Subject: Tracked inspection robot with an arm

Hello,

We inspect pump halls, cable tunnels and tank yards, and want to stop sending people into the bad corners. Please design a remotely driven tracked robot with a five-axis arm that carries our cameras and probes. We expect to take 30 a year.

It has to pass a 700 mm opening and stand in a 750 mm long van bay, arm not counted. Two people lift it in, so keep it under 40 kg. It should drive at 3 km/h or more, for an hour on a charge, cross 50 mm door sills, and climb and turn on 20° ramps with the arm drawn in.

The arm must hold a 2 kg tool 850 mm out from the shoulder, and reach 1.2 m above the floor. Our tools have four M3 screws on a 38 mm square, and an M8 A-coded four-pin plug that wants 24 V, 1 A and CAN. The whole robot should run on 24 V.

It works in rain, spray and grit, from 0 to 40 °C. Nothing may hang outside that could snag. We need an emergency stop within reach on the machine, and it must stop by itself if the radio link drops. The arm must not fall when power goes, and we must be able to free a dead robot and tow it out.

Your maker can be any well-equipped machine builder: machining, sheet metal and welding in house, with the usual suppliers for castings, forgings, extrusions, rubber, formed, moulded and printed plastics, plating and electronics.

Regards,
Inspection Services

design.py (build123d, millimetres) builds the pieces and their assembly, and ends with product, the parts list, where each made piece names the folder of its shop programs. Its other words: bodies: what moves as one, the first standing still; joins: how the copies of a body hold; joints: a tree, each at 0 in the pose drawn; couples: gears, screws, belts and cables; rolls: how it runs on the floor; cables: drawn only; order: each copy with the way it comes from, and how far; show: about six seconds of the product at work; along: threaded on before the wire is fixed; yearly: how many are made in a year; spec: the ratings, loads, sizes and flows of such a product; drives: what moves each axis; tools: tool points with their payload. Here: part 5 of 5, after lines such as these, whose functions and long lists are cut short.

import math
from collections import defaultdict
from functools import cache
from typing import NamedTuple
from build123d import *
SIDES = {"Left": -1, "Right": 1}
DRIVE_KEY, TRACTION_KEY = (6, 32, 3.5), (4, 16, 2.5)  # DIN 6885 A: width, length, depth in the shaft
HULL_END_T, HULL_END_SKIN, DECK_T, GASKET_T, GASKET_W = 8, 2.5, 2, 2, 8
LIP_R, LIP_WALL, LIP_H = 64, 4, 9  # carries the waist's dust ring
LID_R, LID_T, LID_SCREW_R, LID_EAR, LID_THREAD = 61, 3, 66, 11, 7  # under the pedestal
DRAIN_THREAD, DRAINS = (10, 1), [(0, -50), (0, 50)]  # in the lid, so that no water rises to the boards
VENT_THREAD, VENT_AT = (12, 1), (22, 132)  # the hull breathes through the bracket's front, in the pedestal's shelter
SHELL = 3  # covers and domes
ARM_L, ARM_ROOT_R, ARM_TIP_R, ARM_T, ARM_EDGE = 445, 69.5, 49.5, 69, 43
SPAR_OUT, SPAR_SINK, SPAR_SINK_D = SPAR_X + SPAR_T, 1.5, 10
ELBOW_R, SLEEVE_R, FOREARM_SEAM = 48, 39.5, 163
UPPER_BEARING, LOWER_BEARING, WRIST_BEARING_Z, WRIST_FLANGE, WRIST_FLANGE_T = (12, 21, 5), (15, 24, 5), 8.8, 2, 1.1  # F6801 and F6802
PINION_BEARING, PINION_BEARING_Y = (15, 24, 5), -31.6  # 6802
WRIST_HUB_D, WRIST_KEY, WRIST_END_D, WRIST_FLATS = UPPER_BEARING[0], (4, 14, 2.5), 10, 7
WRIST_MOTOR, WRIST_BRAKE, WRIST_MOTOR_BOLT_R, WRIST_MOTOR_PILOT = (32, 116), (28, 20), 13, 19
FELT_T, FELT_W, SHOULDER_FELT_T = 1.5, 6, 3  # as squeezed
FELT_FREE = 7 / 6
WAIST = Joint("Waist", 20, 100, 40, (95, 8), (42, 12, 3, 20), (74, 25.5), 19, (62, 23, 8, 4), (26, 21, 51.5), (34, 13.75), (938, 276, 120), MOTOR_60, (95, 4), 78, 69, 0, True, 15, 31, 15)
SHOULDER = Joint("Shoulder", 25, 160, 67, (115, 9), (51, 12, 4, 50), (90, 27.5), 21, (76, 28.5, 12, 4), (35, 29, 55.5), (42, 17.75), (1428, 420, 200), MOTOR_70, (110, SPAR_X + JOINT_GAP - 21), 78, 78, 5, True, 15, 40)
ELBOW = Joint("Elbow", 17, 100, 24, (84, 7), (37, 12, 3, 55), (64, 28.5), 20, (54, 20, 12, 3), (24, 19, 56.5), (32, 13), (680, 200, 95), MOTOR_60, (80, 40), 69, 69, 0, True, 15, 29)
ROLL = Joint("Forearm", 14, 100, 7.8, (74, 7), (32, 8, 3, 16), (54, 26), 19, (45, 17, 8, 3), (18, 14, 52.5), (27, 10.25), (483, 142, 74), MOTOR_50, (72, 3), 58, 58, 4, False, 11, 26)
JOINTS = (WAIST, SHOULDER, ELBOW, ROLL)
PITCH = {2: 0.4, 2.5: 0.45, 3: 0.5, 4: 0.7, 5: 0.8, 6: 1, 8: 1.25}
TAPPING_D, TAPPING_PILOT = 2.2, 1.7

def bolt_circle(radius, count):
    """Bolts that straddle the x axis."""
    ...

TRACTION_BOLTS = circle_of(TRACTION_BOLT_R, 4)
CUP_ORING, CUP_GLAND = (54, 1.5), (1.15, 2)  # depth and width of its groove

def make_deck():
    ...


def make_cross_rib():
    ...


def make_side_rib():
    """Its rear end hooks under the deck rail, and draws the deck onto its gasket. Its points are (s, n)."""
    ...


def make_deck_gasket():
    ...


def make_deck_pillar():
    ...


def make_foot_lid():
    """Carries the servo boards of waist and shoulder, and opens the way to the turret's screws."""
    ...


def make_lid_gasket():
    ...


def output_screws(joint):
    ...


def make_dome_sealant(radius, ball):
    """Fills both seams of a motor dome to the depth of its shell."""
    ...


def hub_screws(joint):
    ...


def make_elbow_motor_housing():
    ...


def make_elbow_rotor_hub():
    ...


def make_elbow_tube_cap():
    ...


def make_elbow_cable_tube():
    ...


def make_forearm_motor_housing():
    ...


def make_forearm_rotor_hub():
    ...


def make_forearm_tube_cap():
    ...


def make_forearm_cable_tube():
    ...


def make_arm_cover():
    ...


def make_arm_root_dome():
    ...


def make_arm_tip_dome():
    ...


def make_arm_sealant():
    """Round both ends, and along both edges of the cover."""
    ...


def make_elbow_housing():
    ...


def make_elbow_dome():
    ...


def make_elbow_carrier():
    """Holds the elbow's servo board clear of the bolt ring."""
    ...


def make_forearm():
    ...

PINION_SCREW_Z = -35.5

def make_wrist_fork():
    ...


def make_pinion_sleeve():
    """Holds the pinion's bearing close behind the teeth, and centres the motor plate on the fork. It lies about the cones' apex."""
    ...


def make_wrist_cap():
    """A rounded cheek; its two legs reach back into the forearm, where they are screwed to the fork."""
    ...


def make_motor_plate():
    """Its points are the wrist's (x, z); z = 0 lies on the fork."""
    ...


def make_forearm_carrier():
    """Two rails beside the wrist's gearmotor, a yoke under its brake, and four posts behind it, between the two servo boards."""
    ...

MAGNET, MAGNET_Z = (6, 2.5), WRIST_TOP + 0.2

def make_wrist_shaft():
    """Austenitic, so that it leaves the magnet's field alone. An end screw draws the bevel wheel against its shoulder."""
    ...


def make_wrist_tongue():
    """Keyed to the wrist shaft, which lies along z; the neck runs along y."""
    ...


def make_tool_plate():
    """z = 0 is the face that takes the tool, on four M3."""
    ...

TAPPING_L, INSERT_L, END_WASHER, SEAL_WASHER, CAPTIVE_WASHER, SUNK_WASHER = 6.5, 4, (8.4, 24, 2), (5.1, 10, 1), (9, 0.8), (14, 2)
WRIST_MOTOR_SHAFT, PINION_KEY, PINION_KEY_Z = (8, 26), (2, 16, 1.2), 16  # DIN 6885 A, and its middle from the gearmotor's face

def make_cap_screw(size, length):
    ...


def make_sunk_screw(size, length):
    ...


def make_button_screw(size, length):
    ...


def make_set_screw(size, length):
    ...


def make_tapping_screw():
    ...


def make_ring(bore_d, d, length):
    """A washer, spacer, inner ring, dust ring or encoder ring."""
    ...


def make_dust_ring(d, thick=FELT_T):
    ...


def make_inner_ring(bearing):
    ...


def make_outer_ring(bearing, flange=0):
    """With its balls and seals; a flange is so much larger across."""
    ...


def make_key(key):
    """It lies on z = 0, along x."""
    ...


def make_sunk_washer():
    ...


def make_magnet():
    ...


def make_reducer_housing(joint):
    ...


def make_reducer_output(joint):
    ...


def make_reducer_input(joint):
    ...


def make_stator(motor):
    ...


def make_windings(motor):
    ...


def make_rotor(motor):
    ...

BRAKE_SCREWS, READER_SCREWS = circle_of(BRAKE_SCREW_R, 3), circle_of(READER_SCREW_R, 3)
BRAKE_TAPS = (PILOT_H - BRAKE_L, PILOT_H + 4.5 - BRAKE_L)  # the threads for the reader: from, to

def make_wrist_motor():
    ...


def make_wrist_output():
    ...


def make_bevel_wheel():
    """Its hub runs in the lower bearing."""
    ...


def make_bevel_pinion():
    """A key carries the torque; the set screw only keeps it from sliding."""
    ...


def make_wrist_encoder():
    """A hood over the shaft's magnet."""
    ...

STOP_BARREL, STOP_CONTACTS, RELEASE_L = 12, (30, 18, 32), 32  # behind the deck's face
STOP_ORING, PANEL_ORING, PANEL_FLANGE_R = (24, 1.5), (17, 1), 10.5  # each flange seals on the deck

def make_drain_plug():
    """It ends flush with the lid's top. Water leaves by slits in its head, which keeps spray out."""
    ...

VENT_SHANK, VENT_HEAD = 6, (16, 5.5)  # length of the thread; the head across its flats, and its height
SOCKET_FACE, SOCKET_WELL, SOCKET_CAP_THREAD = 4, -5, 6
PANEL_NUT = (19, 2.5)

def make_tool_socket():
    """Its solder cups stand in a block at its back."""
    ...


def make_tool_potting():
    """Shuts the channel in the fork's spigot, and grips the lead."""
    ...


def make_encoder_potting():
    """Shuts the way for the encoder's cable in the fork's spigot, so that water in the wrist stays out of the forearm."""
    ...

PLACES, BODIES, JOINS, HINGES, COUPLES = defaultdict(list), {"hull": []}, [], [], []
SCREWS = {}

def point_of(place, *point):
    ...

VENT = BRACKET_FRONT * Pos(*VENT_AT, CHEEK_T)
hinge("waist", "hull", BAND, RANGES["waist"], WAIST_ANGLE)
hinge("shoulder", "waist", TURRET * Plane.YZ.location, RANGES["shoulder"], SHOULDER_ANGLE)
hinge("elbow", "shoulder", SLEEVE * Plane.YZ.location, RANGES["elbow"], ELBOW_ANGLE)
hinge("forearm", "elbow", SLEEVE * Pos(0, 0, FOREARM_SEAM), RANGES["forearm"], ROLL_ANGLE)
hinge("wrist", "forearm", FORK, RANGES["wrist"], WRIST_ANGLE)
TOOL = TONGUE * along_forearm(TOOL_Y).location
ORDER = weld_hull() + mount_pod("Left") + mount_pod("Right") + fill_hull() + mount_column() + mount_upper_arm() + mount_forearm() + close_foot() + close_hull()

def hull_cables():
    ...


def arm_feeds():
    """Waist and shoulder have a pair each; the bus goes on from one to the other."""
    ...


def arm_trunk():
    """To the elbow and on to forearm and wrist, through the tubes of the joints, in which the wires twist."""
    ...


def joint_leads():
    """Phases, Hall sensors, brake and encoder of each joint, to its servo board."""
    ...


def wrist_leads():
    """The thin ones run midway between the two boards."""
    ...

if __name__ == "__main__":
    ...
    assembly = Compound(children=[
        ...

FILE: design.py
        *[place * make_elbow_carrier() for place in PLACES["Elbow carrier"]],  # Elbow carrier
        *[place * make_elbow_housing() for place in PLACES["Elbow housing"]],  # Elbow housing
        *[place * make_tapping_screw() for place in PLACES["Tapping screw"]],  # Tapping screw
        *[place * make_elbow_motor_housing() for place in PLACES["Elbow motor housing"]],  # Elbow motor housing
        *[place * make_elbow_rotor_hub() for place in PLACES["Elbow rotor hub"]],  # Elbow rotor hub
        *[place * make_elbow_cable_tube() for place in PLACES["Elbow cable tube"]],  # Elbow cable tube
        *[place * make_reducer_housing(ELBOW) for place in PLACES["Elbow reducer"]],  # Elbow reducer
        *[place * make_reducer_output(ELBOW) for place in PLACES["Elbow reducer output"]],  # Elbow reducer output
        *[place * make_reducer_input(ELBOW) for place in PLACES["Elbow reducer input"]],  # Elbow reducer input
        *[place * make_elbow_tube_cap() for place in PLACES["Elbow tube cap"]],  # Elbow tube cap
        *[place * make_stator(ELBOW.motor) for place in PLACES["Elbow stator"]],  # Elbow stator
        *[place * make_windings(ELBOW.motor) for place in PLACES["Elbow windings"]],  # Elbow windings
        *[place * make_rotor(ELBOW.motor) for place in PLACES["Elbow rotor"]],  # Elbow rotor
        *[place * make_dust_ring(ELBOW.neck[0]) for place in PLACES["Elbow dust ring"]],  # Elbow dust ring
        *[place * make_cap_screw(3, 55) for place in PLACES["Cap screw M3x55"]],  # Cap screw M3x55
        *[place * make_forearm_motor_housing() for place in PLACES["Forearm motor housing"]],  # Forearm motor housing
        *[place * make_forearm_rotor_hub() for place in PLACES["Forearm rotor hub"]],  # Forearm rotor hub
        *[place * make_forearm_cable_tube() for place in PLACES["Forearm cable tube"]],  # Forearm cable tube
        *[place * make_reducer_housing(ROLL) for place in PLACES["Forearm reducer"]],  # Forearm reducer
        *[place * make_reducer_output(ROLL) for place in PLACES["Forearm reducer output"]],  # Forearm reducer output
        *[place * make_reducer_input(ROLL) for place in PLACES["Forearm reducer input"]],  # Forearm reducer input
        *[place * make_forearm_tube_cap() for place in PLACES["Forearm tube cap"]],  # Forearm tube cap
        *[place * make_stator(ROLL.motor) for place in PLACES["Forearm stator"]],  # Forearm stator
        *[place * make_windings(ROLL.motor) for place in PLACES["Forearm windings"]],  # Forearm windings
        *[place * make_rotor(ROLL.motor) for place in PLACES["Forearm rotor"]],  # Forearm rotor
        *[place * make_cap_screw(3, 16) for place in PLACES["Cap screw M3x16"]],  # Cap screw M3x16
        *[place * make_dust_ring(ROLL.body[0]) for place in PLACES["Forearm dust ring"]],  # Forearm dust ring
        *[place * make_sunk_screw(3, 10) for place in PLACES["Sunk screw M3x10"]],  # Sunk screw M3x10
        *[place * make_elbow_dome() for place in PLACES["Elbow dome"]],  # Elbow dome
        *[place * make_dome_sealant(ELBOW_R, -1) for place in PLACES["Elbow sealant"]],  # Elbow sealant
        *[place * make_arm_root_dome() for place in PLACES["Arm root dome"]],  # Arm root dome
        *[place * make_arm_tip_dome() for place in PLACES["Arm tip dome"]],  # Arm tip dome
        *[place * make_ring(3.2, 6, ARM_T - SHELL - SPAR_OUT) for place in PLACES["Cover spacer"]],  # Cover spacer
        *[place * make_arm_cover() for place in PLACES["Arm cover"]],  # Arm cover
        *[place * make_arm_sealant() for place in PLACES["Arm sealant"]],  # Arm sealant
        *[place * make_sunk_screw(3, 12) for place in PLACES["Sunk screw M3x12"]],  # Sunk screw M3x12
        *[place * make_forearm() for place in PLACES["Forearm"]],  # Forearm
        *[place * make_cap_screw(3, 10) for place in PLACES["Cap screw M3x10"]],  # Cap screw M3x10
        *[place * make_wrist_fork() for place in PLACES["Wrist fork"]],  # Wrist fork
        *[place * make_outer_ring(UPPER_BEARING, WRIST_FLANGE) for place in PLACES["Wrist bearing outer ring"]],  # Wrist bearing outer ring
        *[place * make_inner_ring(UPPER_BEARING) for place in PLACES["Wrist bearing inner ring"]],  # Wrist bearing inner ring
        *[place * make_outer_ring(LOWER_BEARING, WRIST_FLANGE) for place in PLACES["Bevel bearing outer ring"]],  # Bevel bearing outer ring
        *[place * make_inner_ring(LOWER_BEARING) for place in PLACES["Bevel bearing inner ring"]],  # Bevel bearing inner ring
        *[place * make_outer_ring(PINION_BEARING) for place in PLACES["Pinion bearing outer ring"]],  # Pinion bearing outer ring
        *[place * make_inner_ring(PINION_BEARING) for place in PLACES["Pinion bearing inner ring"]],  # Pinion bearing inner ring
        *[place * make_pinion_sleeve() for place in PLACES["Pinion sleeve"]],  # Pinion sleeve
        *[place * make_tool_socket() for place in PLACES["Tool socket"]],  # Tool socket
        *[place * make_tool_potting() for place in PLACES["Tool potting"]],  # Tool potting
        *[place * make_wrist_tongue() for place in PLACES["Wrist tongue"]],  # Wrist tongue
        *[place * make_tool_plate() for place in PLACES["Tool plate"]],  # Tool plate
        *[place * make_wrist_shaft() for place in PLACES["Wrist shaft"]],  # Wrist shaft
        *[place * make_key(WRIST_KEY) for place in PLACES["Wrist key"]],  # Wrist key
        *[place * make_set_screw(3, 6) for place in PLACES["Set screw M3x6"]],  # Set screw M3x6
        *[place * make_bevel_wheel() for place in PLACES["Bevel wheel"]],  # Bevel wheel
        *[place * make_sunk_washer() for place in PLACES["Sunk washer"]],  # Sunk washer
        *[place * make_magnet() for place in PLACES["Magnet"]],  # Magnet
        *[place * make_wrist_encoder() for place in PLACES["Wrist encoder"]],  # Wrist encoder
        *[place * make_cap_screw(2, 5) for place in PLACES["Cap screw M2x5"]],  # Cap screw M2x5
        *[place * make_encoder_potting() for place in PLACES["Encoder potting"]],  # Encoder potting
        *[place * make_wrist_cap() for place in PLACES["Wrist cap"]],  # Wrist cap
        *[place * make_cap_screw(2, 6) for place in PLACES["Cap screw M2x6"]],  # Cap screw M2x6
        *[place * make_wrist_motor() for place in PLACES["Wrist motor"]],  # Wrist motor
        *[place * make_wrist_output() for place in PLACES["Wrist motor shaft"]],  # Wrist motor shaft
        *[place * make_key(PINION_KEY) for place in PLACES["Pinion key"]],  # Pinion key
        *[place * make_motor_plate() for place in PLACES["Motor plate"]],  # Motor plate
        *[place * make_bevel_pinion() for place in PLACES["Bevel pinion"]],  # Bevel pinion
        *[place * make_set_screw(4, 5) for place in PLACES["Set screw M4x5"]],  # Set screw M4x5
        *[place * make_forearm_carrier() for place in PLACES["Forearm carrier"]],  # Forearm carrier
        *[place * make_cap_screw(3, 8) for place in PLACES["Cap screw M3x8"]],  # Cap screw M3x8
        *[place * make_foot_lid() for place in PLACES["Foot lid"]],  # Foot lid
        *[place * make_drain_plug() for place in PLACES["Drain plug"]],  # Drain plug
        *[place * make_lid_gasket() for place in PLACES["Lid gasket"]],  # Lid gasket
        *[place * make_deck() for place in PLACES["Deck"]],  # Deck
        *[place * make_deck_pillar() for place in PLACES["Deck pillar"]],  # Deck pillar
        *[place * make_cross_rib() for place in PLACES["Cross rib"]],  # Cross rib
        *[place * make_side_rib() for place in PLACES["Side rib"]],  # Side rib
        *[place * make_deck_gasket() for place in PLACES["Deck gasket"]],  # Deck gasket
        *[place * make_ring(*SEAL_WASHER) for place in PLACES["Sealing washer"]],  # Sealing washer
        *[place * make_button_screw(5, 25) for place in PLACES["Button screw M5x25"]],  # Button screw M5x25
    ])


# ======== Product

PAINT, ANODISED, BARE = "#8f8f88 paint", "#8f8f88 anodised", "aluminium"
MADE = {  # material and finish: pieces
    ("aluminium 5052-H32", PAINT): ["Hull shell", "Deck", "Cross rib", "Side rib", "Foot lid", "Left cheek", "Right cheek", "Bracket front", "Bulkhead"],
    ("aluminium 5052-H32", BARE): ["Tray", "Battery strap"],
    ("aluminium 6061-T6", PAINT): ["Left hull end", "Right hull end", "Bracket floor", "Deck rail", "Floor rail", "Deck pillar", "Tow boss", "Waist band", "Arm body"],
    ("aluminium 6061-T6", ANODISED): ["Inner frame", "Outer frame", "Pod truss", "Pod brace", "Pod stay", "Duct tube", "Axle sleeve", "Handle post", "Shoulder motor housing", "Elbow motor housing"],
    ("aluminium 6061-T6", BARE): [
        "Bearing spacer", "Bearing housing", "Motor cup", "Arm spar", "Motor plate", "Pinion sleeve", "Waist motor housing", "Forearm motor housing",
        *[f"{joint.name} {piece}" for joint in JOINTS for piece in ("rotor hub", "tube cap")]],
    ("stainless steel 304", "stainless steel"): [f"{joint.name} cable tube" for joint in JOINTS],
    ("aluminium 7075-T6", "dark grey hard anodised"): ["Sprocket hub"],  # the lip seals run on it
    ("aluminium 7075-T6", ANODISED): ["Axle", "Tension cam", "Wrist fork"],
    ("aluminium 7075-T6", PAINT): ["Wrist tongue", "Tool plate"],
    ("aluminium A356", PAINT): ["Pedestal", "Turret", "Elbow housing", "Forearm"],
    ("alloy steel 42CrMo4", "steel"): ["Drive shaft"],
    ("stainless steel 316", "stainless steel"): ["Wrist shaft"],
    ("acetal (POM)", "#8f8f88 plastic"): ["Idler", "Road wheel", "Sprocket wheel", "Sprocket drum"],
    ("ABS", PAINT): ["Left outer cover", "Right outer cover", "Left inner cover", "Right inner cover"],
    ("PC-ABS", PAINT): ["Arm cover"],
    ("PA12", PAINT): ["Shoulder dome", "Arm root dome", "Arm tip dome", "Elbow dome", "Wrist cap"],
    ("PA12", "white plastic"): ["Elbow carrier", "Forearm carrier"],
    ("rubber NR", "#80807a rubber"): ["Track"],
    ("foam", "black foam"): ["Deck gasket", "Lid gasket", "Battery pad"],  # closed-cell EPDM
    ("FR4", "green plastic"): ["Servo board", "Power board"],
}


def thread(size, start, end, at=((0, 0),), male=False, pitch=None):
    return [{"male": male, "d": size, "pitch": pitch or PITCH[size], "from": [round(x, 3), round(y, 3), start], "to": [round(x, 3), round(y, 3), end]} for x, y in at]


def bought(name, material, finish, grams, threads=None):
    return {"bought": name, "material": material, "finish": finish, "grams": grams, **({"threads": threads} if threads else {})}


def dust_ring(d, thick=FELT_T):
    return bought(f"felt sealing ring {d} x {d + 2 * thick * FELT_FREE:g} x {FELT_W}", "felt", "grey felt", round(d * thick / 150, 1))


def module_parts(joint):
    motor, name = joint.motor, joint.name
    reducer = f"strain wave reducer, hollow unit {joint.size}, {joint.ratio} to 1, {joint.rated} N m, bore {joint.shaft[1]}"
    frameless = f"frameless torque motor {motor.d} x {motor.stack}, bore {motor.bore}, {motor.torque} N m, Hall sensors"
    return {
        f"{name} reducer": bought(reducer, "alloy steel", "grey steel", joint.grams[0]),
        f"{name} reducer output": bought(reducer, "bearing steel", "bright steel", joint.grams[1], thread(joint.output[3], joint.face, joint.face - 1.5 * joint.output[3], output_screws(joint))),
        f"{name} reducer input": bought(reducer, "alloy steel", "bright steel", joint.grams[2], thread(3, joint.input_z, joint.input_z + 4.5, hub_screws(joint))),
        f"{name} stator": bought(frameless, "laminated silicon steel", "steel", motor.grams[0]),
        f"{name} windings": bought(frameless, "copper, potted", "copper", motor.grams[1]),
        f"{name} rotor": bought(frameless, "steel ring with neodymium magnets", "nickel", motor.grams[2]),
    }


TRACTION_MOTOR = "brushless planetary gear motor 52 mm, 24 V, 200 W, 20 to 1, 150 rpm, 11.5 N m, Hall sensors, spring brake"
WRIST_GEARMOTOR = "brushless planetary gear motor 32 mm, 24 V, 30 W, 50 to 1, 80 rpm, 2.7 N m, keyed shaft 8, Hall sensors, spring brake 0.1 N m"
RING_BRAKE = "spring-applied ring brake 1 N m, 24 V, 6 W, bore 20, 68.5 x 12"

THIN_BEARINGS = [
    ("Wrist", "flanged ball bearing F6801 2RS, 12 x 21 x 5", (4.8, 2.3)),
    ("Bevel", "flanged ball bearing F6802 2RS, 15 x 24 x 5", (5.4, 2.9)),
    ("Tube", "thin ball bearing 6703 ZZ, 17 x 23 x 4", (2.5, 1.5)),
]
BOUGHT = {
    **{name: {"bought": standard, "finish": "zinc steel"} for name, standard in SCREWS.items()},
    **{f"Flange bolt M6x{length}": bought(f"hex flange bolt M6 x {length}, class 8.8, zinc plated, DIN 6921", "steel", "zinc steel", grams, thread(6, 0, -length, male=True)) for length, grams in ((12, 7.5), (16, 8.2))},
    **{f"{name} bearing {ring} ring": {"bought": f"BEARING {number}"} for name, number in (("Wheel", 6001), ("Drive", 6004), ("Pinion", 6802)) for ring in ("inner", "outer")},
    **{piece: entry for joint in JOINTS for piece, entry in module_parts(joint).items()},
    **{f"{name} key": bought(f"parallel key DIN6885 A {key[0]} x {key[0]} x {key[1]}, steel C45", "steel C45", "steel", round(0.0075 * key[0] ** 2 * key[1], 1)) for name, key in (("Drive", DRIVE_KEY), ("Motor", TRACTION_KEY), ("Wrist", WRIST_KEY), ("Pinion", PINION_KEY))},
    "Tapping screw": {"bought": f"TAPPING {TAPPING_D}x{TAPPING_L}"},
    "Threaded insert": {"bought": f"INSERT M3x{INSERT_L}"},
    **{f"{name} O-ring": {"bought": "ORING {}x{}".format(*size)} for name, size in (("Cup", CUP_ORING), ("Stop", STOP_ORING), ("Panel", PANEL_ORING))},
    "Magnet": {"bought": "MAGNET {}x{}".format(*MAGNET)},
    "Cover standoff": bought("male-female hexagon standoff M3 x 20 + 6, 5.5 across flats, brass", "brass", "nickel", 4.45, thread(3, 0, -6, male=True) + thread(3, 20, 14)),
    "Board standoff": bought("male-female hexagon standoff M2.5 x 6 + 3, 5 across flats, brass", "brass", "nickel", 1.05, thread(2.5, 0, -3, male=True) + thread(2.5, 6, 1.5)),
    "Cover spacer": bought("spacer sleeve 3.2 x 6 x 5, nylon", "PA6", "white plastic", 0.1),
    "End washer": bought("large washer ISO 7093 M8, 8.4 x 24 x 2", "steel", "zinc steel", 6.2),
    "Sunk washer": bought("countersunk washer M3, 3.4 x 14 x 2", "stainless steel", "stainless steel", 2),
    "Washer screw M4x40": bought("socket head cap screw M4 x 40, class 8.8, with captive washer 9 x 0.8, ISO 10644", "steel", "zinc steel", 4.8, thread(4, 0, CAPTIVE_WASHER[1] - 40, male=True)),
    "Track cords": bought("endless aramid cord ply 1520 x 70 x 1, rubberised, 20 kN", "aramid fabric", "yellow cloth", 125),
    "Sealing washer": bought("bonded seal M5, 5.1 x 10 x 1, nitrile lip", "steel", "zinc steel", 0.4),
    "Hole plug": bought("hole plug 30 mm, flat head 35, panel 0.8 to 3.2", "PA66", "#8f8f88 plastic", 2.65),
    "Duct grommet": bought("rubber grommet for a 20 mm hole, panel 4, for a 16 mm tube", "rubber EPDM", "black rubber", 1.4),
    "Duct bush": bought("rubber sealing sleeve 20 x 6, for a 16 mm tube", "rubber EPDM", "black rubber", 0.9),
    "Handle strap": bought("carrying strap 222 x 32 x 4, rubber on two polyester plies, with two punched slots", "rubber EPDM", "black rubber", 28),
    **{f"{name} potting": bought("two-part polyurethane potting resin", "polyurethane resin", "black plastic", grams) for name, grams in (("Duct", 3.3), ("Tool", 1.1), ("Encoder", 0.4))},
    **{f"{name} sealant": bought("polyurethane seam sealant, grey, 40 Shore A", "polyurethane rubber", "#8f8f88 rubber", grams) for name, grams in (("Shoulder", 0.8), ("Elbow", 0.5), ("Arm", 3.7))},
    "Drain plug": bought("labyrinth drain plug M10 x 1, low head", "PA66", "#8f8f88 plastic", 0.4, thread(DRAIN_THREAD[0], 0, -LID_T, male=True, pitch=DRAIN_THREAD[1])),
    "Hull vent": bought("screw-in membrane vent M12 x 1 with O-ring, IP67, 450 ml/min at 70 mbar", "PA6", "#8f8f88 plastic", 1.6, thread(VENT_THREAD[0], 0, -VENT_SHANK, male=True, pitch=VENT_THREAD[1])),
    "Shaft seal": bought("rotary shaft seal 30 x 40 x 7, type A, nbr", "rubber NBR", "black rubber", 8),
    "Waist dust ring": dust_ring(2 * LIP_R),
    "Shoulder dust ring": dust_ring(SHOULDER.neck[0], SHOULDER_FELT_T),
    "Elbow dust ring": dust_ring(ELBOW.neck[0]),
    "Forearm dust ring": dust_ring(ROLL.body[0]),
    **{f"{name} bearing {ring} ring": bought(kind, "bearing steel", "bright steel", grams) for name, kind, masses in THIN_BEARINGS for ring, grams in zip(("outer", "inner"), masses)},
    "Traction motor": bought(TRACTION_MOTOR, "steel", "black paint", 1400, thread(5, 0, -10, TRACTION_BOLTS)),
    "Traction motor shaft": bought(TRACTION_MOTOR, "steel", "bright steel", 30),
    "Wrist motor": bought(WRIST_GEARMOTOR, "steel", "black paint", 385, thread(3, 0, -6, bolt_circle(WRIST_MOTOR_BOLT_R, 4))),
    "Wrist motor shaft": bought(WRIST_GEARMOTOR, "steel", "bright steel", 14),
    "Bevel wheel": bought("bevel gear module 1.25, 40 teeth, 2 to 1, hardened, hub 15, bore 10 with flats", "case-hardening steel 16MnCr5", "steel", 57),
    "Bevel pinion": bought("bevel gear module 1.25, 20 teeth, 2 to 1, hardened, hub 15, bore 8 with keyway and set screw", "case-hardening steel 16MnCr5", "steel", 30,
                           [{"male": False, "d": 4, "pitch": PITCH[4], "from": [PINION_BEARING[0] / 2, 0, PINION_SCREW_Z], "to": [WRIST_MOTOR_SHAFT[0] / 2, 0, PINION_SCREW_Z]}]),
    "Brake": bought(RING_BRAKE, "steel", "blackened steel", 130, thread(2, *BRAKE_TAPS, READER_SCREWS)),
    "Brake disc": bought(RING_BRAKE, "steel", "grey steel", 12),
    "Encoder reader": bought("dual magnetic encoder reader 43, absolute 18 bit, 3.3 V, SPI", "PBT-GF30", "black plastic", 9),
    "Rotor encoder ring": bought("magnetic encoder ring 30, bore 20", "steel", "blackened steel", 4),
    "Output encoder ring": bought("magnetic encoder ring 30 on a hub 17, bore 15", "steel", "blackened steel", 8),
    "Forearm encoder ring": bought("magnetic encoder ring 30 on a hub 17, bore 11", "steel", "blackened steel", 12),
    "Wrist encoder": bought("on-axis magnetic encoder module, absolute 14 bit, 3.3 V, SPI", "PBT-GF30", "black plastic", 2),
    "Battery": bought("lithium-ion battery 24 V 20 Ah, 7S6P 18650, 60 A, with protection, thermistor and switch input", "lithium-ion cells, shrink-wrapped", "blue plastic", 2300),
    "Computer": bought("single-board computer 85 x 56, 5 V, draws 2 A at most, with CAN, inertial unit and heat sink", "FR4", "green plastic", 75),
    "Radio": bought("radio modem 2.4 GHz, 5 V 0.5 A", "aluminium", "black paint", 28),
    "Aerial": bought("self-adhesive aerial 2.4 GHz, 40 x 10", "FR4", "black plastic", 1),
    "Stop button": bought("emergency stop head 22 mm, 30 mm mushroom, twist release", "PA6", "red plastic", 28, thread(22, -DECK_T, -STOP_BARREL, male=True, pitch=1.5)),
    "Stop contacts": bought("contact block 2 NC, 24 V 3 A, with ring nut M22", "PA6", "black plastic", 26, thread(22, -DECK_T, -STOP_BARREL - 1, pitch=1.5)),
    "Main switch": bought("sealed latching push switch M16 x 1, 24 V 3 A", "stainless steel", "stainless steel", 16, thread(16, 0, -14, male=True, pitch=1)),
    "Charging socket": bought("panel socket M12 A, 4 pins, 4 A each, M16 x 1.5", "brass", "nickel", 21, thread(16, 0, -15, male=True, pitch=1.5) + thread(12, SOCKET_FACE, SOCKET_WELL, pitch=1)),
    "Socket cap": bought("sealing screw cap M12 x 1 for a socket, IP67", "PA66", "black plastic", 1.3, thread(12, 0, -SOCKET_CAP_THREAD, male=True, pitch=1)),
    "Release switch": bought("sealed key switch M16 x 1, three positions, the third springs back, 24 V 3 A", "stainless steel", "stainless steel", 24, thread(16, 0, -14, male=True, pitch=1)),
    **{f"{name} nut": bought(f"panel nut M16 x {pitch}, 19 across flats", "brass", "nickel", 2.4, thread(16, 0, PANEL_NUT[1], pitch=pitch)) for name, pitch in (("Switch", 1), ("Socket", 1.5))},
    "Tool socket": bought("panel socket M8 A, 4 pins, 4 A each, plain barrel 10", "brass", "nickel", 3.5),
    "Dump resistor": bought("aluminium-clad wirewound resistor 4.7 ohm, 50 W, 250 W for 5 s, with a 130 C thermal switch", "aluminium", "gold anodised", 34),
}

# Rated and peak torque at the joint, and degrees a second
DRIVES = [
    *[{"joint": f"{side.lower()} sprocket", "by": [f"Traction motor-{k}", f"Traction motor shaft-{k}"], "rated": 11.5, "peak": 23, "speed": 900, "brake": True} for k, side in enumerate(SIDES, 1)],
    *[{"joint": joint.name.lower(), "by": [f"{joint.name} stator-1", f"{joint.name} rotor-1"], "rated": rated, "peak": peak, "speed": speed, "brake": joint.brake}
      for joint, rated, peak, speed in ((WAIST, 30, 82, 45), (SHOULDER, 67, 176, 30), (ELBOW, 24, 54, 45), (ROLL, 7.8, 28, 90))],
    {"joint": "wrist", "by": ["Wrist motor-1", "Wrist motor shaft-1"], "rated": 5, "peak": 8, "speed": 90, "brake": True},
]
PAYLOAD = 2
BREATH = {"of": "air", "bar": 0.07, "in": point_of(VENT, VENT_HEAD[0] / 2 - 1, 0, VENT_HEAD[1] - 1.5), "out": point_of(VENT, 0, 0, 1 - VENT_SHANK)}  # through the hull's vent

product = {
    "name": "Tracked robot with a five-axis arm",
    "yearly": 30,
    "pieces": {name: {"folder": name.lower().replace(" ", "_"), "material": material, "finish": finish} for (material, finish), names in MADE.items() for name in names} | BOUGHT,
    "bodies": BODIES,
    "joins": JOINS,  # all threads in metal also have a locking patch
    "joints": HINGES,
    "couples": COUPLES,
    "rolls": {"along": [0, -1, 0], "wheels": [[f"{side.lower()} sprocket", f"Track-{k}"] for k, side in enumerate(SIDES, 1)]},  # it runs on circulating belts, and steers by their difference
    "drives": DRIVES,
    "tools": [{"on": "Tool plate-1", "at": point_of(TOOL, 0, 0, 0), "payload_kg": PAYLOAD}],
    # Rails: the battery gives 24 V at up to 60 A to the power board (XT120, 10 mm2, 60 A fuse). Its 5 V 3 A converter feeds computer and radio.
    # The 24 V drive rail comes through a 70 A relay, which closes only when 10 ohm have charged the rail to 85%. Five outlets (XT30, 15 A and 30 A peak, 1.5 mm2) have a 15 A fuse each.
    # From 31.5 V a chopper puts braking energy into the dump resistor (4.7 ohm, 210 W, 8 A fuse). The resistor's thermal switch lies in the stop chain, and drops the relay.
    # Stop: a watchdog timer on the power board feeds both stop contacts (a twin lead each) only while the computer sends pulses, which it does while the radio hears the driver.
    #   One contact feeds the relay's coil. The other feeds SAFE, a core of the bus; without it, gates on each servo board shut the bridges and close the brake, whatever the rail does.
    #   The computer reads SAFE and the rail, and won't start again unless both have fallen. Six drives have spring brakes; the forearm's reducer holds the 1.5 N m of its load by friction.
    #   Pull-downs keep bridges shut and brakes closed while a controller is in reset.
    # Release: off its middle, the key switch opens the stop chain, and feeds FREE (1 A fuse), the fifth core of a bus, from battery or charger. FREE lifts the brakes with no drive power,
    #   computer or controller: those of the tracks for towing, or, while the key is held against its spring and the arm is supported, those of the arm.
    # Drivers: seven servo boards (three half bridges of 55 A, 6.4 A of hybrid capacitors, a brake switch with a 0.5 A fuse, 3.3 V for sensors, a crystal), on one CAN pair from the computer.
    #   Tracks (8.3 A, 17 A peak): a board on the tray and an outlet each; phases of 1 mm2, Hall and brake cables.
    #   Waist (5.5 A, 15 A peak) and shoulder (7.2 A, 20 A peak): a board on the foot lid and an outlet each; phases of 1 mm2, Hall, brake and encoder cables.
    #   The fifth outlet (12 A, 30 A peak) feeds elbow, forearm, wrist and tool. Elbow (as the waist): a board in its housing, and the same cables.
    #   Forearm (3.4 A, 10 A peak) and wrist (1.7 A, 4 A peak): two boards in the forearm; motor, Hall and encoder cables, and the wrist's brake cable.
    #   Tool: the wrist's board switches 24 V 1 A to the M8 socket, which also has the CAN pair.
    # The main switch goes to the battery's own protection. The 4 A charging socket goes through a 5 A fuse and a diode on the power board, so its pins are dead.
    # The aerial's coaxial lead goes through the waist to the radio.
    "cables": hull_cables() + arm_feeds() + arm_trunk() + joint_leads() + wrist_leads(),
    "order": ORDER,
    "show": [  # only shows how the joints move; on the robot, the tracks run only with the arm drawn in
        {"move": {"roll": 400}, "seconds": 1.5},
        {"move": {"waist": -30, "shoulder": 35, "elbow": -15, "wrist": -45}, "seconds": 1.5},
        {"move": {"forearm": 85, "wrist": 50}, "seconds": 1},
        {"move": {"waist": 70, "shoulder": -45, "elbow": -45, "forearm": -90}, "seconds": 2},
    ],
    "spec": {"grams": 36200, "volts": 24, "flows": [BREATH]},
}
